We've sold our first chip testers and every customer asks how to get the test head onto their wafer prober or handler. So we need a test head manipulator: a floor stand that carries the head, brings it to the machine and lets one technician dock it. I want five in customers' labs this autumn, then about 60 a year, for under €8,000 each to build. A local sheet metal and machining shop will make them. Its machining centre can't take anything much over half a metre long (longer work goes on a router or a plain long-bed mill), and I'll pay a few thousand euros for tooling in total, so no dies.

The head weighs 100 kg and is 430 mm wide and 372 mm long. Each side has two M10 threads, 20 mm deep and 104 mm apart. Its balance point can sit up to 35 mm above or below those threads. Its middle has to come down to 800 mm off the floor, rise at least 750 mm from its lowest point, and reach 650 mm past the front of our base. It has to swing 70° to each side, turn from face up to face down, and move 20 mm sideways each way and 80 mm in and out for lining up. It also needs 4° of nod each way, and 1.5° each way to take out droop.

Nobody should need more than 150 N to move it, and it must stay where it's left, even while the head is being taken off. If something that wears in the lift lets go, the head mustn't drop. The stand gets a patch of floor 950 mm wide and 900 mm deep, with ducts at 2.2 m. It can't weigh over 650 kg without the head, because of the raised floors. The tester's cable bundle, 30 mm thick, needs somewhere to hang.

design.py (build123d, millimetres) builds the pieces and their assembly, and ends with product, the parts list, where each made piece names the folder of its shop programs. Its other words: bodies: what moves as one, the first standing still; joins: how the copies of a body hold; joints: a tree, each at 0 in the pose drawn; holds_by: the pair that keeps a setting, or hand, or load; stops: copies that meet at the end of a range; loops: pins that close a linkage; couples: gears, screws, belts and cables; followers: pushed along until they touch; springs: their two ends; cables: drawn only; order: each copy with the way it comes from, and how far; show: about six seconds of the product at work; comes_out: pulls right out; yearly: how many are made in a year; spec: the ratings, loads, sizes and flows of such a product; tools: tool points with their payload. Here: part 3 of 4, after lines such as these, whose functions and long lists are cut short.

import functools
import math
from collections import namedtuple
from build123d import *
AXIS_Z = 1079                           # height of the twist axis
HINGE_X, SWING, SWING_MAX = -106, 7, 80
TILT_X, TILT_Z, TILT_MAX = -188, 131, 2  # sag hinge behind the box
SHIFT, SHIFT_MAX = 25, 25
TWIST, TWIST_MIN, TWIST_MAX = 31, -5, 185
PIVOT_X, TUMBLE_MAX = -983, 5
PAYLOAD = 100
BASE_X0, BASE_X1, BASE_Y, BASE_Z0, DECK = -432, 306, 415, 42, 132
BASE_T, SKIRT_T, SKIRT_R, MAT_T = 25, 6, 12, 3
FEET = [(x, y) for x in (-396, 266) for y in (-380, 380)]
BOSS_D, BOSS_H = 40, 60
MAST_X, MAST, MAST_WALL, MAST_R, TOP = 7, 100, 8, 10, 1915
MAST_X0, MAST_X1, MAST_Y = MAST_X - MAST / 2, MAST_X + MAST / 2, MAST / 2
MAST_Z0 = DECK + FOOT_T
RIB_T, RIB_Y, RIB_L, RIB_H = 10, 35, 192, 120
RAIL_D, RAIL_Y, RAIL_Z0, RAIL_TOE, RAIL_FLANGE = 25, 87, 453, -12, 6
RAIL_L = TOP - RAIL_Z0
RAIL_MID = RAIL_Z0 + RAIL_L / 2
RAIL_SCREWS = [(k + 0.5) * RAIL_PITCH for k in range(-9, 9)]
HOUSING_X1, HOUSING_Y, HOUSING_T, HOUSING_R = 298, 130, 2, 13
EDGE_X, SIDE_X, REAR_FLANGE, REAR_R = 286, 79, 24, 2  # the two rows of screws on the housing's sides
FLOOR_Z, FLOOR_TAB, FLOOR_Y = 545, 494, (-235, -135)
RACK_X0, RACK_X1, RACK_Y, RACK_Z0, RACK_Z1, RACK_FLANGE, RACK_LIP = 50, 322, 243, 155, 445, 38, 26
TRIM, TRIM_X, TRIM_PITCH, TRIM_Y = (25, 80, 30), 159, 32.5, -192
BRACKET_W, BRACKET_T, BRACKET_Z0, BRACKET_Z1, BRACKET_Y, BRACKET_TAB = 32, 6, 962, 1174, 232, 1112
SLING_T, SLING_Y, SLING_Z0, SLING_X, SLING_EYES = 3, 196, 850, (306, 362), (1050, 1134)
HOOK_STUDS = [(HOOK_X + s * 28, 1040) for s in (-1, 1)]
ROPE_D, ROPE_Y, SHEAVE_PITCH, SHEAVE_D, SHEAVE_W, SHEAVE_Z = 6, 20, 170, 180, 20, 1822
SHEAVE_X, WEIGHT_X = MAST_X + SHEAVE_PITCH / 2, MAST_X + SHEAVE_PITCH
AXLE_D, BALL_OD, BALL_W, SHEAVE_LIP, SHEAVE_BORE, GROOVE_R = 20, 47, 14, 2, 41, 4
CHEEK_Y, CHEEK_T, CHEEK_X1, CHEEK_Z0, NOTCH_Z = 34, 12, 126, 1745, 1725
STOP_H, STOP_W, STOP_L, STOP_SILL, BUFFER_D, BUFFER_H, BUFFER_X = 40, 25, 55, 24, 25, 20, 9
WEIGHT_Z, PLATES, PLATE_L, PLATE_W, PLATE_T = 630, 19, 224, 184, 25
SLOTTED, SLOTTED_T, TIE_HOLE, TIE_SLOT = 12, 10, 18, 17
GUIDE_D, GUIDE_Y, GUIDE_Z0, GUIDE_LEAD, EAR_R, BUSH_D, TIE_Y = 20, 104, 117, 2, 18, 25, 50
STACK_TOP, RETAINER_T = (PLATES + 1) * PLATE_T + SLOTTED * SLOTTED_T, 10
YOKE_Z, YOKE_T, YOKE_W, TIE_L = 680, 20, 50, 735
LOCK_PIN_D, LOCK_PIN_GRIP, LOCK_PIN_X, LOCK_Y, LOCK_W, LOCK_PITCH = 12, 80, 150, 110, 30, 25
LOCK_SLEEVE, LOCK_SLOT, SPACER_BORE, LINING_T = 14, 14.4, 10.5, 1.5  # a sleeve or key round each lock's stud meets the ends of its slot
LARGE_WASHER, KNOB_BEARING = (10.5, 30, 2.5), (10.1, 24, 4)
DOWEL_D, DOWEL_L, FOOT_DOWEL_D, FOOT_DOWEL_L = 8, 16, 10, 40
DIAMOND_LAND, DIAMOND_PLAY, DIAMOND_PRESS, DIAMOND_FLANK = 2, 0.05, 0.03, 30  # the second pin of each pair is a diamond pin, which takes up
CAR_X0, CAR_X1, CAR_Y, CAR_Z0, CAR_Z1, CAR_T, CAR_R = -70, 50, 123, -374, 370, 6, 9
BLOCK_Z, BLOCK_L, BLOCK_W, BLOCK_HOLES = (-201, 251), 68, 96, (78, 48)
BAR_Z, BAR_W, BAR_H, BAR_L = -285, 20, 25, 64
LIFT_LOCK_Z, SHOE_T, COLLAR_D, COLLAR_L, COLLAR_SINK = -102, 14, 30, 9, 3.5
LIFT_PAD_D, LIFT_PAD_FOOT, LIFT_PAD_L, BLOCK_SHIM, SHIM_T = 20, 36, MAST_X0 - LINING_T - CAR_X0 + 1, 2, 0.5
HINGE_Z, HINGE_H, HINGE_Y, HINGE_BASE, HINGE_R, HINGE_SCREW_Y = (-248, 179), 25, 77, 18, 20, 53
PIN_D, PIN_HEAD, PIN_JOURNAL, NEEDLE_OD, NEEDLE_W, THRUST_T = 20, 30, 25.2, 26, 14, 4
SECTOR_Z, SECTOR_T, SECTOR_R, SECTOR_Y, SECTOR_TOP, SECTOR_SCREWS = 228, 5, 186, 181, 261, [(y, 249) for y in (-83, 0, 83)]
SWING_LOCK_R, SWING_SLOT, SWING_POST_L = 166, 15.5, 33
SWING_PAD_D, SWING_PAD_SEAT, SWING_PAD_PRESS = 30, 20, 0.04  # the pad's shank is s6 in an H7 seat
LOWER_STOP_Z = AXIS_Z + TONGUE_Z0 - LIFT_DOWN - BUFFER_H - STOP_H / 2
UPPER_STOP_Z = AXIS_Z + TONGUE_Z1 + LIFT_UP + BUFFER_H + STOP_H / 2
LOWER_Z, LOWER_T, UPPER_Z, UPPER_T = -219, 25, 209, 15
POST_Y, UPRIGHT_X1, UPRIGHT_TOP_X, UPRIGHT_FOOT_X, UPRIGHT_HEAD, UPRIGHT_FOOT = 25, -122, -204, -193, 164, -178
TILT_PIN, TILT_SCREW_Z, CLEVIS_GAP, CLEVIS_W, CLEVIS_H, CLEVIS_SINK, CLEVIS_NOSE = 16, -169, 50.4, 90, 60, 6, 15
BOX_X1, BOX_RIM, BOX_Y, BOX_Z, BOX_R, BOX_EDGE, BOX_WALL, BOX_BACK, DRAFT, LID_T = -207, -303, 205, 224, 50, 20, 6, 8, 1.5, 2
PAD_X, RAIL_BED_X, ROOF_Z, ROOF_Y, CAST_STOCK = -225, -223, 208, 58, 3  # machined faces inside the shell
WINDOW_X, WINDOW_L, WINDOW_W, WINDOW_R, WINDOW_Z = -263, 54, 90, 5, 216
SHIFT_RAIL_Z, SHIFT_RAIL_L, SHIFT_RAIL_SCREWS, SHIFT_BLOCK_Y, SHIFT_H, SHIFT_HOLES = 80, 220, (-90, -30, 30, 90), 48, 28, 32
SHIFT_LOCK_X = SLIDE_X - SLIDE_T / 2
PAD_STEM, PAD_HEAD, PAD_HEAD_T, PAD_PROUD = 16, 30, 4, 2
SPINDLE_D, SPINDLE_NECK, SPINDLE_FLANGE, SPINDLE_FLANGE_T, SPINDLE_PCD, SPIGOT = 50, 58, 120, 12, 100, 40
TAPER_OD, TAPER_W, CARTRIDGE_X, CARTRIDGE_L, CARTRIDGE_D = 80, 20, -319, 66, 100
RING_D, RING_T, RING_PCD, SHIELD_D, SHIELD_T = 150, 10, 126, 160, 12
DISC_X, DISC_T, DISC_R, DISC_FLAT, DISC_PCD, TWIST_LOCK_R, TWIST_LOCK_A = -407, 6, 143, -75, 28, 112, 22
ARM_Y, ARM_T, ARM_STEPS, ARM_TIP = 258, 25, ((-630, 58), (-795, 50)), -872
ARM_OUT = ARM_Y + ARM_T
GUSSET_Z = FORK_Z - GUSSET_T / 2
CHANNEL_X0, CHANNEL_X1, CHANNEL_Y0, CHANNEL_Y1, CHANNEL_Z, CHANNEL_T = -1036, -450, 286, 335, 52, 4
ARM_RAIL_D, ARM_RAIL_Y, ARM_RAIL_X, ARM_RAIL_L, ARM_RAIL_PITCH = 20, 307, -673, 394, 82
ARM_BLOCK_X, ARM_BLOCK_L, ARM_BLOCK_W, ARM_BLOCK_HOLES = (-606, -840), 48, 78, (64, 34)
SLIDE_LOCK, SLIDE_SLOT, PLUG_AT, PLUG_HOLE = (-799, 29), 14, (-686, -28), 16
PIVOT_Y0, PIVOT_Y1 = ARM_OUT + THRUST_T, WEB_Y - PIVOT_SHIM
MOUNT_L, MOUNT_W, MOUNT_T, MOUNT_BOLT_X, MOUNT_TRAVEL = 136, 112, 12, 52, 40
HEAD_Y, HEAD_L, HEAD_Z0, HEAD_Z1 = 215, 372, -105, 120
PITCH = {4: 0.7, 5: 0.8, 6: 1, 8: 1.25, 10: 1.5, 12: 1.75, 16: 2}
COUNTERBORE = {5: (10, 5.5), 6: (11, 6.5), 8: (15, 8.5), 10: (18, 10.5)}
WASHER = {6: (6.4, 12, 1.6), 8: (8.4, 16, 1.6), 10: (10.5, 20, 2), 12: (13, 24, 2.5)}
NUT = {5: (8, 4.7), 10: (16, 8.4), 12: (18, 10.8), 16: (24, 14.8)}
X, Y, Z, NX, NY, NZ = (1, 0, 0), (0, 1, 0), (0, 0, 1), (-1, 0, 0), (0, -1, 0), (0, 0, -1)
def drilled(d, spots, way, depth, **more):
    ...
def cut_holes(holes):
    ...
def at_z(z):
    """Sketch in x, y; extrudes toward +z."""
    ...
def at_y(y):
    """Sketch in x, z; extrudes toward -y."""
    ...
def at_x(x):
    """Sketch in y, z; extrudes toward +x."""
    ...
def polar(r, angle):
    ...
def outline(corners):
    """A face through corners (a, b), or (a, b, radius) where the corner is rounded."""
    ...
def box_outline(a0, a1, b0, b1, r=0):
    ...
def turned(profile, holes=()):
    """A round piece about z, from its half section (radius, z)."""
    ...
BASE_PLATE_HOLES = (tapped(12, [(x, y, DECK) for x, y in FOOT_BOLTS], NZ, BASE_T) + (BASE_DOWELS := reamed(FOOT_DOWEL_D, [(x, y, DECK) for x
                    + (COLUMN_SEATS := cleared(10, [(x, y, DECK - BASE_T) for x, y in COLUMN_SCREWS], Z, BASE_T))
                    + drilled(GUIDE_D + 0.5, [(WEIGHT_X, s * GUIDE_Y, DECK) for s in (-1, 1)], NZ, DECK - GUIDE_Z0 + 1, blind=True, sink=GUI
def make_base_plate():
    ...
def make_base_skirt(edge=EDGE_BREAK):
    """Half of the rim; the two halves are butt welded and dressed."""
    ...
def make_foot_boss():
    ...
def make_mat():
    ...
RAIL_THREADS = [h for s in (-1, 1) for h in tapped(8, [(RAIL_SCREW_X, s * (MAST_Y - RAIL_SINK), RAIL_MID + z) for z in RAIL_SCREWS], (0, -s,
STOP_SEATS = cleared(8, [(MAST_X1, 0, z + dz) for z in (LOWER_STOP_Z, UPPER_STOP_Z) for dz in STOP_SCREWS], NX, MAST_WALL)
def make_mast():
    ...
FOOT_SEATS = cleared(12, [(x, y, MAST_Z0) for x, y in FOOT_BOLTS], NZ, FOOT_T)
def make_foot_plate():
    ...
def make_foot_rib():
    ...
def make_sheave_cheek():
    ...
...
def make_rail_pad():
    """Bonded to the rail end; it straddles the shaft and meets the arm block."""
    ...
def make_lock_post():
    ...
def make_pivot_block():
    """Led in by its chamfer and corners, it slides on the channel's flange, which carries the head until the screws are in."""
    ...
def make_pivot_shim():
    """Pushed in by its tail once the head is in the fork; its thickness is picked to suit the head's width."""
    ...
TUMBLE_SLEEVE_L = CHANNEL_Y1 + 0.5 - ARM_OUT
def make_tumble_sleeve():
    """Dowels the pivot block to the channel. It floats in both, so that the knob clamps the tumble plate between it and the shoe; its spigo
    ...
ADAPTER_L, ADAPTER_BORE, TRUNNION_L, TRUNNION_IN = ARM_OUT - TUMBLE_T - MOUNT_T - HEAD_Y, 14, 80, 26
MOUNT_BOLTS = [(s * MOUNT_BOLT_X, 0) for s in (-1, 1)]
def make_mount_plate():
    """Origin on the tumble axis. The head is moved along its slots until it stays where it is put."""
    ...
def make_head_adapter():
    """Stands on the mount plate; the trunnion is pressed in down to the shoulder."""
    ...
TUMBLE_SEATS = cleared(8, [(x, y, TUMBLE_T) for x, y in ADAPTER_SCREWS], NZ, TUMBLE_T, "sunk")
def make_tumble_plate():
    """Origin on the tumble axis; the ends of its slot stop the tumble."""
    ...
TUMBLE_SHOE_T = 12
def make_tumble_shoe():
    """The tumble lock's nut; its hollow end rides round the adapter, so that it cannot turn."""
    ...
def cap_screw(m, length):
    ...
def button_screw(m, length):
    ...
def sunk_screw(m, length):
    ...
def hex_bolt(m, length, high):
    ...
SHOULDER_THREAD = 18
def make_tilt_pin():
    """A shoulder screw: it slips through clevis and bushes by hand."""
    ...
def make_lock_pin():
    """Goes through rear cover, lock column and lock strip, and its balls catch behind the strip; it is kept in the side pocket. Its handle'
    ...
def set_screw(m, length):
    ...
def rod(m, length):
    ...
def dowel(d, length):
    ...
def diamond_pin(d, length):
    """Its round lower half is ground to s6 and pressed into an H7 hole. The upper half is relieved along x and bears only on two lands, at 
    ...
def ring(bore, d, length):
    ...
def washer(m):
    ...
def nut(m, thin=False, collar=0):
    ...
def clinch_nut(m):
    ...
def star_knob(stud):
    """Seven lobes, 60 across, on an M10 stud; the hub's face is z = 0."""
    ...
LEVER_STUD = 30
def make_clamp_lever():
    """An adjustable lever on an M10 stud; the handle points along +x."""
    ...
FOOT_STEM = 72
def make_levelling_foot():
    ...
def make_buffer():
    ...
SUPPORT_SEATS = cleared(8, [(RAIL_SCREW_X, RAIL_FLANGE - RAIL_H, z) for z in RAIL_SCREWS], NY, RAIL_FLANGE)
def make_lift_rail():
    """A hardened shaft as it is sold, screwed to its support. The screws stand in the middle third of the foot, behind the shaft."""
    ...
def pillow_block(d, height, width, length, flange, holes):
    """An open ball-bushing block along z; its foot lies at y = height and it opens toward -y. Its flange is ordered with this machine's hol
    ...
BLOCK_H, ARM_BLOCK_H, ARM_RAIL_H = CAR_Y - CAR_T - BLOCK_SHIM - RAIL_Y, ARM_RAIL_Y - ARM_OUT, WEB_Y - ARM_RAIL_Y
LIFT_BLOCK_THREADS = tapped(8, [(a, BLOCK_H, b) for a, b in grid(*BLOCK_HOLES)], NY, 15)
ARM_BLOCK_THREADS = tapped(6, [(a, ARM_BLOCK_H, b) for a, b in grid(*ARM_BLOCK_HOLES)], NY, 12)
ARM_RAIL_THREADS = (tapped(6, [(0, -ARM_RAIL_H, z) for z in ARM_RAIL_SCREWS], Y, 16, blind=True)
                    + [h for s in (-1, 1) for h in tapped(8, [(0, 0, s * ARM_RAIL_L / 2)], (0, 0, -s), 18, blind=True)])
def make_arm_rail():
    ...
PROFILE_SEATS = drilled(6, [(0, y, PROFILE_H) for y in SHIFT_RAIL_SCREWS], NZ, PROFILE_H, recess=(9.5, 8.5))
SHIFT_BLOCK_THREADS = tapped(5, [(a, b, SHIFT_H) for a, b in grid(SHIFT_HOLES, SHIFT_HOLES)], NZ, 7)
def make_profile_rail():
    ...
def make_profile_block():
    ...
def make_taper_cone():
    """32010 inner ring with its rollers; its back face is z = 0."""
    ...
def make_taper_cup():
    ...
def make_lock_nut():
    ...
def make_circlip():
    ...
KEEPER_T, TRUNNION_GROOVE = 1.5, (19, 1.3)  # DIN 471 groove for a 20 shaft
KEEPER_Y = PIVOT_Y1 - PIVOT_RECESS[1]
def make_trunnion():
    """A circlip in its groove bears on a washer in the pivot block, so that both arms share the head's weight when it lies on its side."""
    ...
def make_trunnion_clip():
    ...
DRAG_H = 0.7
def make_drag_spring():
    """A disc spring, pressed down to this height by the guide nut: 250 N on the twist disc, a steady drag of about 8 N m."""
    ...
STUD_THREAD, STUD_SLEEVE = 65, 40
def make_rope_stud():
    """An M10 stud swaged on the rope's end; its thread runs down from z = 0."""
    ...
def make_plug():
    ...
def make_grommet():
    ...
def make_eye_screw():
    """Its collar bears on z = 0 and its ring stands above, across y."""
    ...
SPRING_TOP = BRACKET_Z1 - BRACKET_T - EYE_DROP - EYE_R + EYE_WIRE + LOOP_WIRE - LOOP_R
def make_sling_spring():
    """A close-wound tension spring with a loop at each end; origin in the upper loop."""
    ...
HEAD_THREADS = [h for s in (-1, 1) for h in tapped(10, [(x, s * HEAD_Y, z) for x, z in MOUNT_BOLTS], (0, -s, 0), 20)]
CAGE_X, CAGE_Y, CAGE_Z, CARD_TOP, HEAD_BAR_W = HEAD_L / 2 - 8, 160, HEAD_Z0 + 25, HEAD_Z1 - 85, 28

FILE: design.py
def make_head_case():
    """Two latches for its lid stand out from one end."""
    latch = [(HEAD_L / 2 + x, HEAD_Z1 - z) for x, z in ((0, 26), (22, 26), (30, 14), (27, 12), (20, 22), (0, 22))]
    with BuildPart() as piece:
        extrude(at_z(HEAD_Z0) * box_outline(-HEAD_L / 2, HEAD_L / 2, -HEAD_Y, HEAD_Y, 6), HEAD_Z1 - HEAD_Z0)
        extrude(at_z(HEAD_Z0 + 3) * box_outline(-CAGE_X, CAGE_X, -CAGE_Y - 4, CAGE_Y + 4), HEAD_Z1 - HEAD_Z0, mode=Mode.SUBTRACT)
        for y in (-CAGE_Y - 20, CAGE_Y + 20):
            extrude(at_y(y) * outline(latch), 6, both=True)
        cut_holes(HEAD_THREADS)
    return piece.part


def make_card_cage():
    with BuildPart() as piece:
        extrude(at_z(CAGE_Z) * box_outline(-CAGE_X, CAGE_X, -CAGE_Y - 4, CAGE_Y + 4), HEAD_Z1 - CAGE_Z)
        extrude(at_z(HEAD_Z1) * box_outline(-CAGE_X, CAGE_X, -CAGE_Y - 30, CAGE_Y + 30), 4)
        extrude(at_z(CAGE_Z + 3) * box_outline(6 - CAGE_X, CAGE_X - 6, -CAGE_Y, CAGE_Y), HEAD_Z1 - CAGE_Z + 1, mode=Mode.SUBTRACT)
        with BuildSketch(at_y(0)), Locations((0, CARD_TOP + 5)), GridLocations(16, 44, 18, 3):
            Rectangle(8, 26)
        extrude(amount=CAGE_Y + 4, both=True, mode=Mode.SUBTRACT)
        with BuildSketch(at_z(CAGE_Z + 3)), GridLocations(16, 1, 19, 1):
            Rectangle(5, 2 * CAGE_Y)
        extrude(amount=30)
        with BuildSketch(at_z(HEAD_Z1 + 4)), GridLocations(132, 2 * CAGE_Y + 36, 3, 2):
            Circle(5)
        extrude(amount=3)
        cut_holes(drilled(5, [(x, s * (CAGE_Y + 18), HEAD_Z1 + 4) for x in (-165, 165) for s in (-1, 1)], NZ, 4))
    return piece.part

def make_head_card():
    """With an ejector at each upper corner."""
    with BuildPart() as piece:
        extrude(at_x(-1) * box_outline(-CAGE_Y, CAGE_Y, CAGE_Z + 3, CARD_TOP), 2)
        for s in (-1, 1):
            extrude(at_x(0) * outline([(s * (CAGE_Y - y), CARD_TOP + z) for y, z in ((1, -6), (1, 10), (55, 18), (55, 12), (16, -6))]), 4, both=True)
    return piece.part


def make_head_bar():
    with BuildPart() as piece:
        extrude(at_z(HEAD_Z1 - 26) * box_outline(-HEAD_L / 2, HEAD_L / 2 - 72, -HEAD_BAR_W / 2, HEAD_BAR_W / 2, 3), 30)
        cut_holes(drilled(7, [(x, HEAD_BAR_W / 2, HEAD_Z1 - 18) for x in (8 - HEAD_L / 2, HEAD_L / 2 - 80)], NY, HEAD_BAR_W))
    return piece.part


# ================================================================ places
def on(at, z_dir, x_dir=None):
    return Plane(at, x_dir=x_dir, z_dir=z_dir).location


def seat(h, lift=0):
    """Where a screw's head, or the washer under it, bears at the mouth of a hole."""
    return on(Vector(h.at) + Vector(h.way) * ((h.recess[1] if h.recess else 0) - lift), -Vector(h.way))


def beyond(h):
    """Where a nut bears at the far end of a hole."""
    return on(Vector(h.at) + Vector(h.way) * h.depth, h.way)


def sunk_in(h, depth):
    """Where a dowel stands that goes so deep into a hole."""
    return on(Vector(h.at) + Vector(h.way) * depth, -Vector(h.way))


def across_from(first, second, depth):
    """Where a diamond pin stands in the second hole of a pair: its lands lie across the line to the first."""
    return on(sunk_in(second, depth).position, -Vector(second.way), Vector(first.at) - Vector(second.at))


def along_fork(x, y=0, z=0):
    return on((x, y, z), NX, Z)


SIDES = (-1, 1)
WEIGHT = Pos(WEIGHT_X, 0, WEIGHT_Z)
CARRIAGE = Pos(0, 0, AXIS_Z)
ARM = Pos(HINGE_X, 0, AXIS_Z) * Rot(0, 0, SWING)
SLIDE = ARM * Pos(0, SHIFT, 0)
FORK = SLIDE * Rot(TWIST, 0, 0)
PRONGS, HANDS = (FORK * Rot(180, 0, 0), FORK), ("Left", "Right")
LOCK_LINES = [p * Pos(SLIDE_LOCK[0], 0, -s * SLIDE_LOCK[1]) for p, s in zip(PRONGS, SIDES)]
HEAD = FORK * Pos(PIVOT_X, 0, 0)
RAILS = [Pos(0, s * RAIL_Y, 0) for s in SIDES]
FLIP = (Rot(180, 0, 0), Location())
SHEAVES = [on((SHEAVE_X, s * (ROPE_Y - SHEAVE_W / 2), SHEAVE_Z), (0, s, 0), X) for s in SIDES]
STOPS = [Pos(MAST_X1 - MAST_WALL, 0, LOWER_STOP_Z), Pos(MAST_X1 - MAST_WALL, 0, UPPER_STOP_Z) * Rot(180, 0, 0)]
ROPE_BAR = CARRIAGE * Pos(MAST_X, 0, BAR_Z)
STUD_RISE = 22
ROPE_SEATS = [(ROPE_BAR * Pos(0, s * ROPE_Y, 0), BAR_H) for s in SIDES] + [(WEIGHT * Pos(0, s * ROPE_Y, YOKE_Z), YOKE_T) for s in SIDES]
HINGES = [CARRIAGE * Pos(HINGE_X, 0, z) for z in HINGE_Z]
SWING_LOCK = ARM * Pos(-SWING_LOCK_R, 0, 0)
TILT_HINGE, TILT_FOOT = ARM * Pos(TILT_X, 0, TILT_Z), ARM * on((BOX_X1 + PAD_PROUD, 0, TILT_SCREW_Z), X)
SHIFT_RAILS = [ARM * along_fork(RAIL_BED_X, 0, s * SHIFT_RAIL_Z) for s in SIDES]
SPINDLE = SLIDE * along_fork(SLIDE_FACE)
CARTRIDGE = FORK * along_fork(CARTRIDGE_X)
TAPERS = [CARTRIDGE, CARTRIDGE * Pos(0, 0, CARTRIDGE_L) * Rot(180, 0, 0)]
TWIST_STUDS = [FORK * on((DISC_X - DISC_T, *h.at[1:]), NX, (0, *polar(1, 217))) for h in CLAMP_STUDS]  # the lever's, the guide stud's
RAIL_ENDS = [p * on((ARM_RAIL_X + s * ARM_RAIL_L / 2, ARM_RAIL_Y, 0), (s, 0, 0), (0, 0, s)) for p in PRONGS for s in SIDES]  # front, rear
MOUNTS = [p * on((PIVOT_X, HEAD_Y, 0), Y, X) for p in PRONGS]
ADAPTERS = [p * Pos(0, 0, MOUNT_T) for p in MOUNTS]
PIVOTS = [p * on((PIVOT_X, 0, 0), Y, X) for p in PRONGS]
LIFT_PAD = CARRIAGE * on((MAST_X0 - LINING_T, 0, LIFT_LOCK_Z), NX)
KNOB_SEATS = [*[p * on((0, CHANNEL_Y1, 0), Y) for p in LOCK_LINES], *[p * on((TUMBLE_LOCK_X, ARM_OUT + TUMBLE_SLEEVE_L, 0), Y) for p in PRONGS]]  # the slides', the tumble's
LARGE_SEATS = [SWING_LOCK * Pos(0, 0, SECTOR_Z + SECTOR_T + LINING_T), SLIDE * Pos(SHIFT_LOCK_X, 0, WINDOW_Z)]  # the swing's, the side shift's
OVER_WASHER, OVER_LARGE, OVER_BEARING = Pos(0, 0, WASHER[10][2]), Pos(0, 0, LARGE_WASHER[2]), Pos(0, 0, KNOB_BEARING[2])
KNOB_BEARINGS = [LIFT_PAD * Pos(0, 0, LIFT_PAD_L + COLLAR_L - COLLAR_SINK), LARGE_SEATS[0] * OVER_LARGE]  # the lift's, the swing's
SLING_SCREW = on((EDGE_X, -BRACKET_Y - SLING_T - 2, SLING_EYES[1]), NY)
CARD_X = (-56, -40, -24, -8, 8, 24, 152)

if __name__ == "__main__":
    skirt, foot_boss, foot, rib, cheek = make_base_skirt(), make_foot_boss(), make_levelling_foot(), make_foot_rib(), make_sheave_cheek()
    lift_rail, sheave, clip, outer_spacer = make_lift_rail(), make_sheave(), make_circlip(), make_outer_spacer()
    stop_block, buffer, trim, grommet, plate = make_stop_block(), make_buffer(), make_trim_weight(), make_grommet(), make_weight_plate()
    guide_rod, guide_bush, rope_stud, hinge_block, hinge_pin = make_guide_rod(), make_guide_bush(), make_rope_stud(), make_hinge_block(), make_hinge_pin()
    lift_block = pillow_block(RAIL_D, BLOCK_H, BLOCK_W, BLOCK_L, 15, LIFT_BLOCK_THREADS)
    arm_block = pillow_block(ARM_RAIL_D, ARM_BLOCK_H, ARM_BLOCK_W, ARM_BLOCK_L, 12, ARM_BLOCK_THREADS)
    stop_sleeve, profile_rail, profile_block, cone, cup = make_stop_sleeve(), make_profile_rail(), make_profile_block(), make_taper_cone(), make_taper_cup()
    gusset, arm_rail, lock_post, plug = make_gusset(), make_arm_rail(), make_lock_post(), make_plug()
    pivot_block, adapter, tumble_plate, tumble_shoe = make_pivot_block(), make_head_adapter(), make_tumble_plate(), make_tumble_shoe()
    clinch_stud = turned([(0, 0), (2.5, 0), (2.5, 9.4), (1.9, 10), (0, 10)])
    slotted, block_shim, rail_end, rail_pad, pin = make_slotted_weight(), make_block_shim(), make_rail_end(), make_rail_pad(), dowel(DOWEL_D, DOWEL_L)
    mount_plate, mount_bolt, trunnion, trunnion_clip = make_mount_plate(), hex_bolt(10, 30, 6.4), make_trunnion(), make_trunnion_clip()
    pivot_shim, tumble_sleeve, thrust_bearing = make_pivot_shim(), make_tumble_sleeve(), ring(PIN_D + 0.1, 35, THRUST_T)
    card, bar, needle, diamond = make_head_card(), make_head_bar(), ring(PIN_D + 0.03, NEEDLE_OD, NEEDLE_W), diamond_pin(DOWEL_D, DOWEL_L)
    assembly = Compound(children=[
        Location() * make_base_plate(),  # Base plate-1
        *[Pos((BASE_X0 + BASE_X1) / 2, 0, BASE_Z0) * Rot(0, 0, a) * skirt for a in (180, 0)],  # Base skirt
        *[Pos(x, y, DECK - BASE_T - BOSS_H) * foot_boss for x, y in FEET],  # Foot boss
        *[Pos(x, y, 0) * foot for x, y in FEET],  # Levelling foot
        *[on((x, y, DECK - BASE_T - BOSS_H), NZ) * nut(16, thin=True) for x, y in FEET],  # Foot nut
        Pos(0, 0, DECK) * make_mat(),  # Mat-1
        Location() * make_lock_column(),  # Lock column-1
        *[seat(h) * cap_screw(10, 40) for h in COLUMN_SEATS],  # Column screw
        Location() * make_mast(),  # Mast-1
        Location() * make_foot_plate(),  # Foot plate-1
        *[on((MAST_X0, s * RIB_Y + RIB_T / 2, MAST_Z0), NY, X) * rib for s in SIDES],  # Foot rib
        *[Pos(0, s * (CHEEK_Y + CHEEK_T / 2), 0) * cheek for s in SIDES],  # Sheave cheek
        sunk_in(BASE_DOWELS[0], FOOT_DOWEL_L / 2) * dowel(FOOT_DOWEL_D, FOOT_DOWEL_L),  # Foot dowel-1
        across_from(*BASE_DOWELS, FOOT_DOWEL_L / 2) * diamond_pin(FOOT_DOWEL_D, FOOT_DOWEL_L),  # Foot diamond pin-1
        *[seat(h) * cap_screw(12, 40) for h in FOOT_SEATS],  # Foot bolt
        *[p * stop_block for p in STOPS],  # Stop block
        *[p * Pos(STOP_BLOCK_HOLES[2].at) * buffer for p in STOPS],  # Lift buffer
        *[seat(h) * button_screw(8, 20) for h in STOP_SEATS],  # Stop screw
        *[p * Pos(0, 0, RAIL_MID) * f * lift_rail for p, f in zip(RAILS, FLIP)],  # Lift rail
        *[p * Pos(0, 0, RAIL_MID) * f * seat(h) * cap_screw(8, 16) for p, f in zip(RAILS, FLIP) for h in SUPPORT_SEATS],  # Rail screw
        on((SHEAVE_X, -CHEEK_Y - CHEEK_T, SHEAVE_Z), Y) * make_sheave_axle(),  # Sheave axle-1
        *[p * sheave for p in SHEAVES],  # Sheave
        *[p * Pos(0, 0, SHEAVE_LIP) * ring(AXLE_D, 28.67, BALL_W) for p in SHEAVES],  # Sheave bearing inner ring
        *[p * Pos(0, 0, SHEAVE_LIP) * ring(28.7, BALL_OD, BALL_W) for p in SHEAVES],  # Sheave bearing outer ring
        *[p * Pos(0, 0, CIRCLIP_Z + 0.05) * clip for p in SHEAVES],  # Sheave circlip
        on((SHEAVE_X, -BALL_Y, SHEAVE_Z), Y) * make_inner_spacer(),  # Inner spacer-1
        *[p * Pos(0, 0, SHEAVE_LIP + BALL_W) * outer_spacer for p in SHEAVES],  # Outer spacer
        *[on((SHEAVE_X + AXLE_D / 2 + 20, s * (CHEEK_Y + CHEEK_T / 2), SHEAVE_Z), X) * set_screw(6, 20) for s in SIDES],  # Axle set screw
        Location() * make_left_housing(),  # Left housing-1
        Location() * make_right_housing(),  # Right housing-1
        *[seat(h) * button_screw(6, 8) for h in HOUSING_SEATS],  # Housing screw
        Location() * make_rear_cover(),  # Rear cover-1
        *[seat(h) * clinch_nut(5) for h in HOUSING_NUTS + REAR_SIDE_NUTS[2:] + HATCH_NUTS],  # Small clinch nut
        *[seat(h) * clinch_nut(6) for h in REAR_SIDE_NUTS[:2] + REAR_TOP_NUTS],  # Large clinch nut
        *[seat(h) * button_screw(5, 10) for h in EDGE_SEATS if h.way == NY],  # Edge screw
        Location() * make_hatch(),  # Hatch-1
        *[seat(h) * button_screw(5, 10) for h in HATCH_SEATS],  # Hatch screw
        Location() * make_top_cap(),  # Top cap-1
        *[seat(h) * sunk_screw(6, 16) for h in CAP_SEATS],  # Cap screw
        Location() * make_foot_cover(),  # Foot cover-1
        *[seat(h) * button_screw(5, 10) for h in COVER_SEATS],  # Foot cover screw
        Location() * make_side_pocket(),  # Side pocket-1
        Location() * make_pocket_floor(),  # Pocket floor-1
        Pos(LOCK_PIN_X, sum(FLOOR_Y) / 2, FLOOR_Z) * make_lock_pin(),  # Lock pin-1
        Location() * make_slotted_box(),  # Slotted box-1
        *[seat(h) * button_screw(5, 10) for h in POCKET_SEATS + RACK_SEATS],  # Side box screw
        *[Pos(TRIM_X + k * TRIM_PITCH, TRIM_Y, RACK_Z1) * trim for k in range(5)],  # Trim weight
        Location() * make_cable_bracket(),  # Cable bracket-1
        *[seat(h) * button_screw(6, 16) for h in BRACKET_SEATS],  # Bracket screw
        on(BRACKET_EYE[0].at, NZ, X) * make_eye_screw(),  # Eye screw-1
        Pos(EDGE_X, -SLING_Y, SPRING_TOP) * make_sling_spring(),  # Sling spring-1
        Location() * make_sling(),  # Sling-1
        *[on((EDGE_X, y, z), Y) * grommet for y, z in zip((-SLING_Y, -BRACKET_Y - 1 - SLING_T / 2), SLING_EYES)],  # Grommet
        SLING_SCREW * washer(6),  # Sling washer-1
        SLING_SCREW * Pos(0, 0, WASHER[6][2]) * button_screw(6, 16),  # Sling screw-1
        Location() * make_cable_hook(),  # Cable hook-1
        *[on(h.at, h.way) * clinch_stud for h in HOOK_HOLES],  # Hook stud
        *[on((x, HOUSING_Y - HOUSING_T, z), NY) * nut(5) for x, z in HOOK_STUDS],  # Hook nut
        *[Pos(WEIGHT_X + x, y, GUIDE_Z0) * guide_rod for x, y in GUIDES],  # Guide rod
        *[Pos(WEIGHT_X + x, y, DECK) * ring(GUIDE_D + 0.2, 36, BUFFER_H) for x, y in GUIDES],  # Weight buffer
        WEIGHT * make_weight_carrier(),  # Weight carrier-1
        *[WEIGHT * Pos(0, 0, (k + 1) * PLATE_T) * plate for k in range(PLATES)],  # Weight plate
        *[WEIGHT * Pos(0, 0, (PLATES + 1) * PLATE_T + k * SLOTTED_T) * slotted for k in range(SLOTTED)],  # Slotted weight
        WEIGHT * Pos(0, 0, STACK_TOP) * make_retaining_bar(),  # Retaining bar-1
        WEIGHT * Pos(0, 0, YOKE_Z) * make_weight_yoke(),  # Weight yoke-1
        *[WEIGHT * on((x, y, z), up) * guide_bush for z, up in ((0, NZ), (YOKE_Z + YOKE_T, Z)) for x, y in GUIDES],  # Guide bush
        *[WEIGHT * Pos(x, y, TIE_L - 12) * rod(16, TIE_L) for x, y in TIES],  # Tie rod
        *[WEIGHT * on((x, y, 0), NZ) * nut(16, thin=True) for x, y in TIES],  # Carrier nut
        *[WEIGHT * Pos(x, y, z) * nut(16) for z in (STACK_TOP + RETAINER_T, YOKE_Z + YOKE_T) for x, y in TIES],  # Tie nut
        *[WEIGHT * on((x, y, YOKE_Z), NZ) * nut(16, thin=True) for x, y in TIES],  # Yoke nut
        WEIGHT * make_lock_strip(),  # Lock strip-1
        *[WEIGHT * seat(h) * cap_screw(8, 20) for h in STRIP_SEATS],  # Strip screw
        *[p * Pos(0, 0, t + STUD_RISE) * rope_stud for p, t in ROPE_SEATS],  # Rope stud
        *[p * Pos(0, 0, z) * nut(10) for p, t in ROPE_SEATS for z in (t, -NUT[10][1], -2 * NUT[10][1])],  # Rope nut
        CARRIAGE * make_carriage(),  # Carriage-1
        *[p * CARRIAGE * Pos(0, 0, z) * f * lift_block for p, f in zip(RAILS, FLIP) for z in BLOCK_Z],  # Lift block
        *[p * CARRIAGE * Pos(0, 0, z) * f * on((0, BLOCK_H, 0), Y, X) * block_shim for p, f in zip(RAILS, FLIP) for z in BLOCK_Z],  # Block shim
        *[CARRIAGE * seat(h) * button_screw(8, 20) for h in BLOCK_SEATS],  # Lift block screw
        *[CARRIAGE * seat(h) * button_screw(6, 8) for h in SPARE_SEATS + SECTOR_SPARE],  # Blanking screw
        CARRIAGE * make_tongue(),  # Tongue-1
        *[CARRIAGE * seat(h) * button_screw(8, 20) for h in TONGUE_SEATS],  # Tongue screw
        ROPE_BAR * make_rope_bar(),  # Rope bar-1
        ROPE_BAR * seat(BAR_SEAT[0]) * cap_screw(8, 35),  # Rope bar screw-1
        CARRIAGE * on((MAST_X0 + MAST_WALL, 0, LIFT_LOCK_Z), NX, Z) * make_lift_shoe(),  # Lift shoe-1
        LIFT_PAD * make_lift_pad(),  # Lift pad-1
        LIFT_PAD * Pos(0, 0, -LINING_T) * ring(SPACER_BORE, LIFT_PAD_FOOT, LINING_T),  # Lift lining-1
        LIFT_PAD * Pos(0, 0, LIFT_PAD_L) * make_lift_collar(),  # Lift collar-1
        *[p * ring(*KNOB_BEARING) for p in KNOB_BEARINGS],  # Knob bearing
        KNOB_BEARINGS[0] * OVER_BEARING * star_knob(60),  # Lift knob-1
        *[p * hinge_block for p in HINGES],  # Hinge block
        *[CARRIAGE * sunk_in(h, CAR_T) * pin for h in HINGE_DOWELS[::2]],  # Hinge dowel
        *[CARRIAGE * across_from(*pair, DOWEL_L / 2) * diamond for pair in (HINGE_DOWELS[:2], HINGE_DOWELS[2:])],  # Hinge diamond pin
        *[p * seat(h) * washer(10) for p in HINGES for h in HINGE_SEATS],  # Hinge washer
        *[p * seat(h, WASHER[10][2]) * cap_screw(10, 40) for p in HINGES for h in HINGE_SEATS],  # Hinge screw
        *[CARRIAGE * beyond(h) * nut(10) for h in HINGE_BOLTS],  # Hinge nut
        *[p * Pos(0, 0, HINGE_H) * hinge_pin for p in HINGES],  # Hinge pin
        *[p * Rot(180, 0, 0) * nut(16, collar=4.8) for p in HINGES],  # Pin nut
        HINGES[0] * Pos(0, 0, HINGE_H) * thrust_bearing,  # Thrust bearing-1
        HINGES[1] * Pos(0, 0, HINGE_H) * make_thrust_washer(),  # Thrust washer-1
        CARRIAGE * make_sector_plate(),  # Sector plate-1
        *[CARRIAGE * seat(h) * button_screw(6, 12) for h in SECTOR_SEATS],  # Sector screw
        ARM * make_upright(),  # Upright-1
        ARM * Pos(0, 0, LOWER_Z) * make_lower_link(),  # Lower link-1
        ARM * Pos(0, 0, UPPER_Z) * make_upper_link(),  # Upper link-1
        *[ARM * sunk_in(h, DOWEL_L / 2) * pin for h in LINK_DOWELS[::2]],  # Link dowel
        *[ARM * across_from(*pair, DOWEL_L / 2) * diamond for pair in (LINK_DOWELS[:2], LINK_DOWELS[2:])],  # Link diamond pin
        *[ARM * Pos(0, 0, z + 0.5) * needle for z in (LOWER_Z + 3, UPPER_Z)],  # Swing needle bearing
        *[ARM * Pos(0, 0, LOWER_Z) * seat(h) * cap_screw(8, 35) for h in LOWER_SEATS],  # Lower link screw
        *[ARM * Pos(0, 0, UPPER_Z) * seat(h) * cap_screw(8, 25) for h in UPPER_SEATS],  # Upper link screw
        SWING_LOCK * Pos(0, 0, UPPER_Z + UPPER_T) * make_swing_pad(),  # Swing pad-1
        *[SWING_LOCK * Pos(0, 0, z) * ring(LOCK_SLEEVE + 0.2, SWING_PAD_D, LINING_T) for z in (SECTOR_Z - LINING_T, SECTOR_Z + SECTOR_T)],  # Swing lining
        *[p * ring(*LARGE_WASHER) for p in LARGE_SEATS],  # Large washer
        KNOB_BEARINGS[1] * OVER_BEARING * make_swing_post(),  # Swing post-1
        KNOB_BEARINGS[1] * OVER_BEARING * Pos(0, 0, SWING_POST_L) * star_knob(65),  # Swing knob-1

        *[ARM * on((TILT_X, s * POST_Y, TILT_Z), (0, -s, 0)) * ring(TILT_PIN, TILT_BUSH, 20) for s in SIDES],  # Tilt bush
        TILT_FOOT * Pos(0, 0, 60) * set_screw(16, 60),  # Tilt screw-1
        ARM * make_box_shell(),  # Box shell-1
        TILT_HINGE * make_tilt_clevis(),  # Tilt clevis-1
        *[ARM * beyond(h) * cap_screw(10, 30) for h in CLEVIS_BOLTS],  # Clevis screw
        TILT_HINGE * on((0, CLEVIS_W / 2, 0), Y) * make_tilt_pin(),  # Tilt pin-1
        TILT_HINGE * on((0, -CLEVIS_W / 2, 0), NY) * washer(12),  # Tilt washer-1
        TILT_HINGE * on((0, -CLEVIS_W / 2 - WASHER[12][2], 0), NY) * nut(12, collar=3.6),  # Tilt nut-1
        TILT_FOOT * Pos(0, 0, -PAD_HEAD_T) * make_thrust_pad(),  # Thrust pad-1
        *[p * profile_rail for p in SHIFT_RAILS],  # Shift rail
        *[p * seat(h) * cap_screw(5, 16) for p in SHIFT_RAILS for h in PROFILE_SEATS],  # Shift rail screw
        ARM * make_box_cover(),  # Box cover-1
        *[ARM * seat(h) * button_screw(4, 8) for h in LID_SEATS],  # Box cover screw
        SLIDE * make_slide_plate(),  # Slide plate-1
        *[SLIDE * along_fork(RAIL_BED_X, y, z) * profile_block for y, z in SHIFT_BLOCKS],  # Shift block
        *[SLIDE * seat(h) * cap_screw(5, 20) for h in SLIDE_SEATS],  # Shift block screw
        SLIDE * Pos(SHIFT_LOCK_X, 0, ROOF_Z) * make_shift_shoe(),  # Shift shoe-1
        LARGE_SEATS[1] * OVER_LARGE * star_knob(50),  # Shift knob-1
        SPINDLE * make_spindle(),  # Spindle-1
        *[SPINDLE * seat(h) * cap_screw(10, 30) for h in SPINDLE_SEATS],  # Spindle screw
        SPINDLE * Pos(0, 0, SEAT_Z - SHIELD_T - 1) * make_dust_shield(),  # Dust shield-1
        *[p * cone for p in TAPERS],  # Taper bearing cone
        *[p * cup for p in TAPERS],  # Taper bearing cup
        SPINDLE * Pos(0, 0, NUT_Z) * make_lock_nut(),  # Spindle nut-1
        SPINDLE * Pos(0, 0, SPINDLE_L) * make_disc_shim(),  # Disc shim-1
        SLIDE * make_twist_disc(),  # Twist disc-1
        SPINDLE * sunk_in(SPINDLE_DOWELS[0], SPINDLE_DOWEL_IN) * pin,  # Disc dowel-1
        SPINDLE * across_from(*SPINDLE_DOWELS, SPINDLE_DOWEL_IN) * diamond,  # Disc diamond pin-1
        *[SLIDE * seat(h) * button_screw(8, 20) for h in DISC_SEATS],  # Disc screw
        FORK * make_cradle_back(),  # Cradle back-1
        CARTRIDGE * make_bearing_cartridge(),  # Bearing cartridge-1
        *[CARTRIDGE * seat(h) * cap_screw(8, 25) for h in RING_SEATS],  # Cartridge screw
        FORK * make_clamp_block(),  # Clamp block-1
        *[FORK * seat(h) * cap_screw(8, 45) for h in CLAMP_SEATS],  # Clamp block screw
        FORK * sunk_in(BACK_DOWELS[0], DOWEL_L / 2) * pin,  # Clamp dowel-1
        FORK * across_from(*BACK_DOWELS, DOWEL_L / 2) * diamond,  # Clamp diamond pin-1
        *[FORK * seat(h) * stop_sleeve for h in CLAMP_STUDS],  # Stop sleeve
        *[p * ring(*LARGE_WASHER) for p in TWIST_STUDS],  # Twist washer
        TWIST_STUDS[0] * OVER_LARGE * make_clamp_lever(),  # Twist lever-1
        TWIST_STUDS[1] * Pos(0, 0, 18) * rod(10, 45),  # Guide stud-1
        TWIST_STUDS[1] * OVER_LARGE * make_drag_spring(),  # Drag spring-1
        TWIST_STUDS[1] * OVER_LARGE * Pos(0, 0, DRAG_H) * nut(10, collar=3),  # Guide nut-1
        PRONGS[0] * make_left_arm(),  # Left arm-1
        PRONGS[1] * make_right_arm(),  # Right arm-1
        *[p * Pos(0, 0, s * GUSSET_Z) * gusset for p in PRONGS for s in SIDES],  # Gusset
        *[p * seat(h) * cap_screw(8, 35) for p in PRONGS for h in ARM_GUSSET_SEATS],  # Gusset screw
        *[FORK * seat(h) * washer(8) for h in BACK_SEATS],  # Back washer
        *[FORK * seat(h, WASHER[8][2]) * cap_screw(8, 45) for h in BACK_SEATS],  # Back screw
        *[p * on((x, ARM_RAIL_Y, 0), X, Z) * arm_block for p in PRONGS for x in ARM_BLOCK_X],  # Arm block
        *[p * seat(h) * cap_screw(6, 30) for p in PRONGS for h in ARM_BLOCK_SEATS],  # Arm block screw
        *[p * on((0, ARM_OUT, 0), Y) * ring(10.2, 28, SHIM_T) for p in LOCK_LINES],  # Post shim
        *[p * on((0, ARM_OUT + SHIM_T, 0), Y) * lock_post for p in LOCK_LINES],  # Lock post
        *[p * on((0, ARM_Y + COUNTERBORE[10][1], 0), NY) * cap_screw(10, 30) for p in LOCK_LINES],  # Lock post screw
        PRONGS[0] * make_left_channel(),  # Left channel-1
        PRONGS[1] * make_right_channel(),  # Right channel-1
        *[p * on((ARM_RAIL_X, ARM_RAIL_Y, 0), X, Z) * arm_rail for p in PRONGS],  # Arm rail
        *[p * rail_end for p in RAIL_ENDS],  # Rail end
        *[p * rail_pad for p in RAIL_ENDS],  # Rail pad
        *[p * seat(RAIL_END_SEAT[0]) * button_screw(8, 20) for p in RAIL_ENDS],  # Rail end screw
        *[p * seat(h) * button_screw(6, 16) for p in PRONGS for h in ARM_RAIL_SEATS + PIVOT_SEATS],  # Channel screw
        *[p * on((PLUG_AT[0], CHANNEL_Y1, -s * PLUG_AT[1]), Y) * plug for p, s in zip(PRONGS, SIDES)],  # Plug
        *[p * pivot_block for p in PRONGS],  # Pivot block
        *[p * pivot_shim for p in PRONGS],  # Pivot shim
        *[p * Pos(0, 0, y) * needle for p in PIVOTS for y in (PIVOT_Y0 + 0.5, KEEPER_Y - NEEDLE_W - 0.5)],  # Tumble needle bearing
        *[p * on((TUMBLE_LOCK_X, ARM_OUT + TUMBLE_SLEEVE_L, 0), NY) * tumble_sleeve for p in PRONGS],  # Tumble sleeve
        *[p * washer(10) for p in KNOB_SEATS],  # Knob washer
        *[p * OVER_WASHER * star_knob(25) for p in KNOB_SEATS[:2]],  # Short knob
        *[p * OVER_WASHER * star_knob(75) for p in KNOB_SEATS[2:]],  # Tumble knob
        *[p * Pos(0, 0, ADAPTER_L - TUMBLE_SHOE_T) * tumble_shoe for p in ADAPTERS],  # Tumble shoe
        *[p * mount_plate for p in MOUNTS],  # Mount plate
        *[p * Pos(x, y, 0) * washer(10) for p in ADAPTERS for x, y in MOUNT_BOLTS],  # Mount washer
        *[p * Pos(x, y, 0) * OVER_WASHER * mount_bolt for p in ADAPTERS for x, y in MOUNT_BOLTS],  # Mount screw
        *[p * adapter for p in ADAPTERS],  # Head adapter
        *[p * Pos(0, 0, ADAPTER_L - TRUNNION_IN) * trunnion for p in ADAPTERS],  # Trunnion
        *[p * Pos(0, 0, ARM_OUT) * thrust_bearing for p in PIVOTS],  # Tumble thrust bearing
        *[p * Pos(0, 0, KEEPER_Y) * ring(PIN_D + 0.2, 30, KEEPER_T) for p in PIVOTS],  # Trunnion washer
        *[p * Pos(0, 0, KEEPER_Y + KEEPER_T + 0.1) * trunnion_clip for p in PIVOTS],  # Trunnion circlip
        *[p * Pos(0, 0, ADAPTER_L) * tumble_plate for p in ADAPTERS],  # Tumble plate
        *[p * Pos(0, 0, ADAPTER_L) * seat(h) * sunk_screw(8, 65) for p in ADAPTERS for h in TUMBLE_SEATS],  # Adapter screw
        HEAD * make_head_case(),  # Test head case-1
        HEAD * make_card_cage(),  # Test head cage-1
        *[HEAD * Pos(x, 0, 0) * card for x in CARD_X],  # Test head card
        *[HEAD * Pos(0, s * (HEAD_Y + HEAD_BAR_W / 2), 0) * bar for s in SIDES],  # Test head bar
    ])


# ================================================================ product
def some(name, first, last=None):
    """Copies 1 to first, or first to last."""
    return [f"{name}-{k}" for k in (range(first, last + 1) if last else range(1, first + 1))]


def one(*names):
    return [f"{name}-1" for name in names]


def point(place, at=(0, 0, 0)):
    return [round(v, 4) for v in (place * Pos(at)).position]


def way(place, v):
    return [round(b - a, 6) for a, b in zip(place.position, (place * Pos(v)).position)]


def put(copies, direction=None, travel=60, place=Location()):
    copies = [copies] if isinstance(copies, str) else copies
    return {"put": copies, "from": way(place, direction), "travel": travel} if direction else {"put": copies}


def led(copies, moves, place=Location()):
    return {"put": copies, "path": [way(place, move) for move in moves]}


def group(name, steps, *how, **more):
    return [{"group": name, "steps": steps}, put("@" + name, *how, **more)]


def threads(holes):
    return [{"male": False, "d": h.d, "pitch": PITCH[h.d], "from": list(h.at), "to": list(Vector(h.at) + Vector(h.way) * h.depth)} for h in holes]


def stud(m, z0, z1):
    return [{"male": True, "d": m, "pitch": PITCH[m], "from": [0, 0, z0], "to": [0, 0, z1]}]


def bought(name, finish=None, material=None, grams=None, **more):
    return {"bought": name, **{k: v for k, v in (("finish", finish), ("material", material), ("grams", grams)) if v}, **more}


def knob(length):
    return bought(f"star knob 60 with M10x{length} stud", "black plastic", "bakelite", 70 + length // 2, threads=stud(10, 0, -length))


def relieved(d, length, grams):
    return bought(f"hardened and ground diamond locating pin {d} x {length}, shank s6, head {d - DIAMOND_PLAY} with lands of {DIAMOND_LAND}", "steel", "steel", grams)


def pins(place, k=1):
    """The round dowel and the diamond pin that locate one piece."""
    return [f"{place} dowel-{k}", f"{place} diamond pin-{k}"]


S235, DC01, C45, FREE, ALU, ALU_SHEET, BRASS, ACETAL = ("mild steel S235", "steel DC01", "steel C45", "free-cutting steel 11SMnPb30", "aluminium 6061-T6", "aluminium 5052-H32",
                                                        "brass C360", "acetal (POM)")
WHITE, BLACK, ZINC, BLACKENED = "#ebe9e2 paint", "black paint", "zinc steel", "blackened steel"
MADE = {
    "Base plate": (S235, WHITE), "Base skirt": (S235, WHITE), "Foot boss": (S235, WHITE), "Mat": ("rubber", "#38393c rubber"),
    "Mast": (S235, WHITE), "Foot plate": (S235, WHITE), "Foot rib": (S235, WHITE), "Sheave cheek": (S235, WHITE), "Stop block": (S235, ZINC),
    "Sheave": (C45, BLACKENED), "Sheave axle": (C45, BLACKENED), "Inner spacer": (FREE, BLACKENED), "Outer spacer": (FREE, BLACKENED),
    "Left housing": (DC01, WHITE), "Right housing": (DC01, WHITE), "Rear cover": (DC01, WHITE), "Hatch": (DC01, WHITE), "Top cap": (S235, WHITE), "Foot cover": (DC01, WHITE),
    "Side pocket": (DC01, WHITE), "Pocket floor": (DC01, WHITE), "Slotted box": (DC01, WHITE), "Trim weight": (S235, "#77797c paint"),
    "Cable bracket": (S235, BLACK), "Sling": ("fabric", "#2a2a2c fabric"), "Cable hook": (DC01, "#404044 paint"),
    "Guide rod": (C45, "steel"), "Weight carrier": (S235, ZINC), "Weight plate": (S235, ZINC), "Slotted weight": (S235, ZINC), "Retaining bar": (S235, ZINC), "Weight yoke": (S235, ZINC),
    "Guide bush": ("phosphor bronze", "bronze"), "Lock column": (S235, ZINC), "Lock strip": (S235, ZINC),
    "Carriage": (S235, WHITE), "Block shim": (DC01, ZINC), "Tongue": (S235, ZINC), "Rope bar": (S235, ZINC), "Lift shoe": (BRASS, "brass"), "Lift pad": (BRASS, "brass"), "Lift collar": (FREE, BLACKENED),
    "Hinge block": (S235, BLACKENED), "Hinge pin": ("case-hardening steel 16MnCr5", BLACKENED), "Thrust washer": ("phosphor bronze", "bronze"), "Sector plate": (ALU_SHEET, BLACK),
    "Upright": (ALU, WHITE), "Lower link": (S235, WHITE), "Upper link": (S235, WHITE), "Swing pad": ("alloy steel 42CrMo4", BLACKENED), "Swing post": (FREE, BLACKENED),
    "Box shell": ("aluminium A356", WHITE), "Box cover": (ALU_SHEET, WHITE), "Tilt clevis": (S235, WHITE), "Thrust pad": (C45, BLACKENED), "Shift shoe": (BRASS, "brass"),
    "Slide plate": (ALU, "aluminium"), "Spindle": ("alloy steel 42CrMo4", BLACKENED), "Dust shield": (ACETAL, "black plastic"), "Twist disc": (S235, BLACKENED), "Stop sleeve": (FREE, BLACKENED),
    "Cradle back": (ALU, WHITE), "Bearing cartridge": (C45, ZINC), "Clamp block": (ALU, WHITE), "Left arm": (ALU, WHITE), "Right arm": (ALU, WHITE), "Gusset": (ALU, WHITE), "Lock post": (FREE, ZINC),
    "Left channel": (S235, WHITE), "Right channel": (S235, WHITE), "Pivot block": (ALU, WHITE), "Tumble shoe": (S235, ZINC), "Head adapter": (ALU, BLACK), "Tumble plate": (S235, BLACKENED),
    "Rail end": (S235, ZINC), "Rail pad": ("rubber", "black rubber"), "Pivot shim": (DC01, ZINC), "Tumble sleeve": (FREE, ZINC), "Mount plate": (S235, BLACKENED), "Disc shim": (DC01, ZINC),
}
# The tilt screw has a nylon locking patch; the guide stud and the screws of rope bar, tongue, lock posts, rail ends and twist disc are set in threadlocker.
STANDARD = {
    "ISO4762 M5x16": ["Shift rail screw"], "ISO4762 M5x20": ["Shift block screw"], "ISO4762 M6x30": ["Arm block screw"], "ISO4762 M8x16": ["Rail screw"], "ISO4762 M8x20": ["Strip screw"],
    "ISO4762 M8x25": ["Upper link screw", "Cartridge screw"], "ISO4762 M8x35": ["Rope bar screw", "Lower link screw", "Gusset screw"], "ISO4762 M8x45": ["Clamp block screw", "Back screw"],
    "ISO4762 M10x30": ["Clevis screw", "Spindle screw", "Lock post screw"], "ISO4762 M10x40": ["Hinge screw", "Column screw"], "ISO4762 M12x40": ["Foot bolt"], "ISO4017 M10x30": ["Mount screw"],
    "ISO7380 M4x8": ["Box cover screw"], "ISO7380 M5x10": ["Edge screw", "Hatch screw", "Foot cover screw", "Side box screw"], "ISO7380 M6x8": ["Housing screw", "Blanking screw"],
    "ISO7380 M6x12": ["Sector screw"], "ISO7380 M6x16": ["Bracket screw", "Channel screw", "Sling screw"],
    "ISO7380 M8x20": ["Stop screw", "Lift block screw", "Tongue screw", "Disc screw", "Rail end screw"], "ISO10642 M6x16": ["Cap screw"], "ISO10642 M8x65": ["Adapter screw"],
    "ISO4026 M6x20": ["Axle set screw"], "ISO4026 M16x60": ["Tilt screw"], f"ROD M16x{TIE_L}": ["Tie rod"], "ROD M10x45": ["Guide stud"], "STUD M5x10": ["Hook stud"],
    "ISO4032 M5": ["Hook nut"], "ISO4032 M10": ["Rope nut", "Hinge nut"], "ISO4032 M16": ["Tie nut"], "ISO4035 M16": ["Foot nut", "Carrier nut", "Yoke nut"],
    "ISO7040 M10": ["Guide nut"], "ISO7040 M12": ["Tilt nut"], "ISO7040 M16": ["Pin nut"], "CLINCH M5": ["Small clinch nut"], "CLINCH M6": ["Large clinch nut"],
    "ISO7089 M6": ["Sling washer"], "ISO7089 M8": ["Back washer"], "ISO7089 M10": ["Knob washer", "Hinge washer", "Mount washer"], "ISO7089 M12": ["Tilt washer"],
    "ISO2338 10x40": ["Foot dowel"], "ISO2338 8x16": ["Hinge dowel", "Link dowel", "Disc dowel", "Clamp dowel"], "BEARING 6204": ["Sheave bearing inner ring", "Sheave bearing outer ring"],
}
# The head puts up to 3.1 kN on a lift block and 1.1 kN on an arm block: these are the heavy, self-aligning kind of ball bushing.
LIFT_GUIDE, ARM_GUIDE = (f"supported round rail {d} x {length} with open self-aligning ball-bushing pillow blocks, {kn} kN each"
                         for d, length, kn in ((RAIL_D, RAIL_L, 6.7), (ARM_RAIL_D, ARM_RAIL_L, 4)))
SHIFT_GUIDE, TAPER, NEEDLE, TEST_HEAD = "profile rail guide 20 x 220 with low blocks", "taper roller bearing 32010 X", "needle bearing HK2014", "test head of the tester"
THRUST, WIDE_WASHER = "needle thrust bearing AXK 2035 with two AS washers", "large washer ISO 7093 M10, 30 x 2.5"
UNITS = {
    "Levelling foot": bought("levelling foot M16, pad 40", ZINC, "steel", 200, threads=stud(16, 23, FOOT_STEM)),
    "Foot diamond pin": relieved(FOOT_DOWEL_D, FOOT_DOWEL_L, 20), **{f"{place} diamond pin": relieved(DOWEL_D, DOWEL_L, 5) for place in ("Hinge", "Link", "Disc", "Clamp")},
    "Lift buffer": bought("rubber buffer 25 x 20 with M6 stud", "black rubber", "rubber", 22, threads=stud(6, 0, -10)),
    "Weight buffer": bought("hollow rubber buffer 36 x 20 x 20", "black rubber", "rubber", 17),
    "Lock pin": bought(f"ball lock pin {LOCK_PIN_D} x {LOCK_PIN_GRIP} with button handle", "steel", "stainless steel 420", 150),
    "Lift rail": bought(LIFT_GUIDE, BLACKENED, "steel", 8000),
    "Lift block": bought(LIFT_GUIDE, "aluminium", "aluminium", 620, threads=threads(LIFT_BLOCK_THREADS)),
    "Sheave circlip": bought("circlip DIN 472 47", BLACKENED, "spring steel", 7, flexible=True),
    "Eye screw": bought("eye screw M6", ZINC, "steel", 8, threads=stud(6, 0, -BRACKET_T)),
    "Sling spring": bought("tension spring 1.6 x 19.6 x 100 with loops", ZINC, "spring steel", 34, flexible=True),
    "Grommet": bought("grommet 6.6", "brass", "brass", 3),
    "Post shim": bought("shim ring 10 x 28 x 0.5", "steel", "steel", 2),
    "Rope stud": bought("swage stud M10 for 6 mm wire rope", ZINC, "steel", 70, threads=stud(10, 0, -STUD_THREAD)),
    "Lift knob": knob(60), "Swing knob": knob(65), "Shift knob": knob(50), "Short knob": knob(25), "Tumble knob": knob(75),
    # On its thrust bearing a knob clamps 4.5 kN with 5 N m; with these linings the lift then holds 2.2 kN and the swing 260 N m on each face.
    "Knob bearing": bought("needle thrust bearing AXK 1024 with two AS washers", "steel", "steel", 9),
    "Lift lining": bought("friction washer of brake lining 36 x 10.5 x 1.5, friction 0.35", "#3a342e plastic", "bakelite", 3),
    "Swing lining": bought("friction washer of brake lining 30 x 14.2 x 1.5, friction 0.35", "#3a342e plastic", "bakelite", 2),
    "Large washer": bought(WIDE_WASHER, ZINC, "steel", 12), "Twist washer": bought(WIDE_WASHER, ZINC, "steel", 12),
    "Drag spring": bought("disc spring DIN 2093 C 20, 20 x 10.2 x 0.5, free height 1.15", "steel", "spring steel", 1),
    "Thrust bearing": bought(THRUST, "steel", "steel", 18), "Tumble thrust bearing": bought(THRUST, "steel", "steel", 18),
    "Swing needle bearing": bought(NEEDLE, "steel", "steel", 16), "Tumble needle bearing": bought(NEEDLE, "steel", "steel", 16),
    "Tilt bush": bought("bronze bush 16 x 20 x 20", "bronze", "bronze", 18),  # the pair is reamed 16 H7 in line once it is pressed in
    "Tilt pin": bought("shoulder screw ISO 7379 16 x 90, M12", BLACKENED, "steel", 190, threads=stud(12, -CLEVIS_W, -CLEVIS_W - SHOULDER_THREAD)),
    "Shift rail": bought(SHIFT_GUIDE, "steel", "steel", 460), "Shift block": bought(SHIFT_GUIDE, "steel", "steel", 240, threads=threads(SHIFT_BLOCK_THREADS)),
    "Taper bearing cone": bought(TAPER, "steel", "steel", 240), "Taper bearing cup": bought(TAPER, "steel", "steel", 130),
    "Spindle nut": bought("self-locking shaft nut KM10 M50x1.5", "steel", "steel", 140, threads=[{"male": False, "d": SPINDLE_D, "pitch": NUT_PITCH, "from": [0, 0, 0], "to": [0, 0, NUT_T]}]),
    "Twist lever": bought("adjustable clamping lever 108 with M10x30 stud", "black paint", "zinc", 210, threads=stud(10, 0, -LEVER_STUD)),
    "Arm rail": bought(ARM_GUIDE, "steel", "steel", 1250, threads=threads(ARM_RAIL_THREADS)), "Arm block": bought(ARM_GUIDE, "aluminium", "aluminium", 300, threads=threads(ARM_BLOCK_THREADS)),
    "Plug": bought("snap-in hole plug 16", "black plastic", "PA6", 2, flexible=True),
    "Trunnion": bought("hardened and ground shaft 20 h6 x 80 with a circlip groove", "steel", "steel", 195),
    "Trunnion washer": bought("bronze thrust washer 20 x 30 x 1.5", "bronze", "bronze", 5), "Trunnion circlip": bought("circlip DIN 471 20", BLACKENED, "spring steel", 1, flexible=True),
    "Test head case": bought(TEST_HEAD, "#14284f paint", "steel", 1000 * PAYLOAD - 24000, threads=threads(HEAD_THREADS)),
    "Test head cage": bought(TEST_HEAD, "#c9a880 paint", "aluminium", 19100),
    "Test head card": bought(TEST_HEAD, "#1c4a78 plastic", "FR4", 500), "Test head bar": bought(TEST_HEAD, WHITE, "aluminium", 700),
}


def rope(s):
    """From the carriage up inside the mast, over a sheave and down to the counterweight."""
    y, rise = s * ROPE_Y, STUD_RISE + STUD_SLEEVE
    over = [["frame", [SHEAVE_X - a, y, SHEAVE_Z + b], [b, 0, a]] for a, b in (polar(SHEAVE_PITCH / 2, 30 * k) for k in range(7))]
    return {"d": ROPE_D, "finish": "zinc steel", "through": [["carriage", [MAST_X, y, AXIS_Z + BAR_Z + BAR_H + rise], Z], *over, ["counterweight", [WEIGHT_X, y, WEIGHT_Z + YOKE_Z + YOKE_T + rise], NZ]]}


def rope_end(k):
    """A stud goes through its bar with one nut above and two below."""
    upper, lower, lock = some("Rope nut", 3 * k - 2, 3 * k)
    return [*group(f"rope end {k}", [put(f"Rope stud-{k}"), put(upper, NZ)], Z, 70), put(lower, NZ, 22), put(lock, NZ, 14)]


def rail_stop(k, direction, p):
    return [*group(f"rail end {k}", [put(f"Rail end-{k}"), put(f"Rail pad-{k}", NZ, 10, RAIL_ENDS[k - 1])], direction, 45, p), put(f"Rail end screw-{k}", direction, 45, p)]


def prong(k):
    """One fixed arm with its gussets and guide blocks, and the channel that slides on it; the rear stop then shuts the slide in."""
    p = PRONGS[k - 1]
    arm = [put(f"{HANDS[k - 1]} arm-1"), put(some("Gusset", 2 * k - 1, 2 * k), NY, 30, p), put(some("Gusset screw", 6 * k - 5, 6 * k), Y, 50, p), put(some("Arm block", 2 * k - 1, 2 * k), Y, 30, p),
           put(some("Arm block screw", 8 * k - 7, 8 * k), NY, 45, p), put(f"Post shim-{k}", Y, 30, p), put(f"Lock post-{k}", Y, 30, p), put(f"Lock post screw-{k}", NY, 45, p)]
    slide = [put(f"{HANDS[k - 1]} channel-1"), *group(f"rail {k}", [put(f"Arm rail-{k}"), *rail_stop(2 * k - 1, NX, p)], NY, 60, p), put(some("Channel screw", 9 * k - 8, 9 * k - 4), Y, 30, p), put(f"Plug-{k}", Y, 20, p)]
    return [*group(f"arm {k}", arm, NX, 80, p), put(some("Back washer", 6 * k - 5, 6 * k), X, 10, p), put(some("Back screw", 6 * k - 5, 6 * k), X, 55, p), *group(f"slide {k}", slide, NX, 440, p),
            *rail_stop(2 * k, X, p)]


def head_side(k):
    p = PRONGS[k - 1]
    block = [put(f"Pivot block-{k}"), put(f"Tumble needle bearing-{2 * k}", NY, 45, p), put(f"Tumble needle bearing-{2 * k - 1}", NY, 20, p)]
    return [put(f"Mount plate-{k}", Y, 30, p), put(some("Mount washer", 2 * k - 1, 2 * k), Y, 10, p), put(some("Mount screw", 2 * k - 1, 2 * k), Y, 40, p),
            *group(f"adapter {k}", [put(f"Head adapter-{k}"), put(f"Trunnion-{k}", Y, 40, p)], Y, 30, p), put(f"Tumble plate-{k}", Y, 60, p), put(some("Adapter screw", 4 * k - 3, 4 * k), Y, 75, p),
            put(f"Tumble thrust bearing-{k}", Y, 50, p), *group(f"pivot {k}", block, Y, 50, p), put(f"Trunnion washer-{k}", Y, 15, p), put(f"Trunnion circlip-{k}", Y, 15, p)]


def prong_locks(k):
    p = PRONGS[k - 1]
    return [put(f"Pivot shim-{k}", NX, 160, p), put(f"Tumble sleeve-{k}", Y, 70, p), put(some("Channel screw", 9 * k - 3, 9 * k), Y, 30, p), led([f"Tumble shoe-{k}"], [(8, 0, 0), (0, 0, 110)], p),
            put([f"Knob washer-{k}", f"Knob washer-{2 + k}"], Y, 10, p), put([f"Short knob-{k}", f"Tumble knob-{k}"], Y, 85, p)]


def sheave_set(k):
    p = SHEAVES[k - 1]
    return {"group": f"sheave {k}", "steps": [put(f"Sheave-{k}"), put([f"Sheave bearing inner ring-{k}", f"Sheave bearing outer ring-{k}"], Z, 25, p), put(f"Sheave circlip-{k}", Z, 10, p)]}


ORDER = [
    *group("base", [put("Base plate-1"), put(some("Foot boss", 4), NZ), put("Base skirt-1", NY, 430), put("Base skirt-2", Y, 430),
                    *[step for k in range(1, 5) for step in group(f"foot {k}", [put(f"Levelling foot-{k}"), put(f"Foot nut-{k}", Z)], NZ, 40)], put("Mat-1", Z),
                    put("Lock column-1", Z), put(some("Column screw", 2), NZ, 45), put(pins("Foot"), Z)]),
    *group("mast", [put("Foot plate-1"), put("Mast-1", Z), put(some("Foot rib", 2), Z), put(some("Sheave cheek", 2), X)], Z),
    put(some("Foot bolt", 8), Z),
    {"group": "lower stop", "steps": [put("Stop block-1"), put("Lift buffer-1", Z)]}, led(["@lower stop"], [(0, 0, 50), (80, 0, 0)]), put(some("Stop screw", 2), X),
    {"group": "upper stop", "steps": [put("Stop block-2"), put("Lift buffer-2", NZ)]}, led(["@upper stop"], [(0, 0, -50), (80, 0, 0)]), put(some("Stop screw", 3, 4), X),
    put("Lift rail-1", NY), put(some("Rail screw", len(RAIL_SCREWS)), NY), put("Lift rail-2", Y), put(some("Rail screw", len(RAIL_SCREWS) + 1, len(RAIL_THREADS)), Y),
    put(["Lift block-1", "Lift block-3"], Z, 1100), put(["Lift block-2", "Lift block-4"], Z, 650),
    *group("carriage", [put("Carriage-1"), put("Lift pad-1", X, 40), put("Lift lining-1", X, 10), put("Tongue-1", X, 130), put(some("Tongue screw", 3) + some("Blanking screw", 2), NX),
                        put(pins("Hinge") + pins("Hinge", 2), NX, 20), put(some("Hinge block", 2), NX), put(some("Hinge washer", 4), NX), put(some("Hinge screw", 4), NX), put(some("Hinge nut", 4), X, 30)], NX, 140),
    put(some("Block shim", 4), X, 110), put(some("Lift block screw", 8), NY), put(some("Lift block screw", 9, 16), Y),
    put("Thrust bearing-1", Z, 20), put("Thrust washer-1", Z, 20),
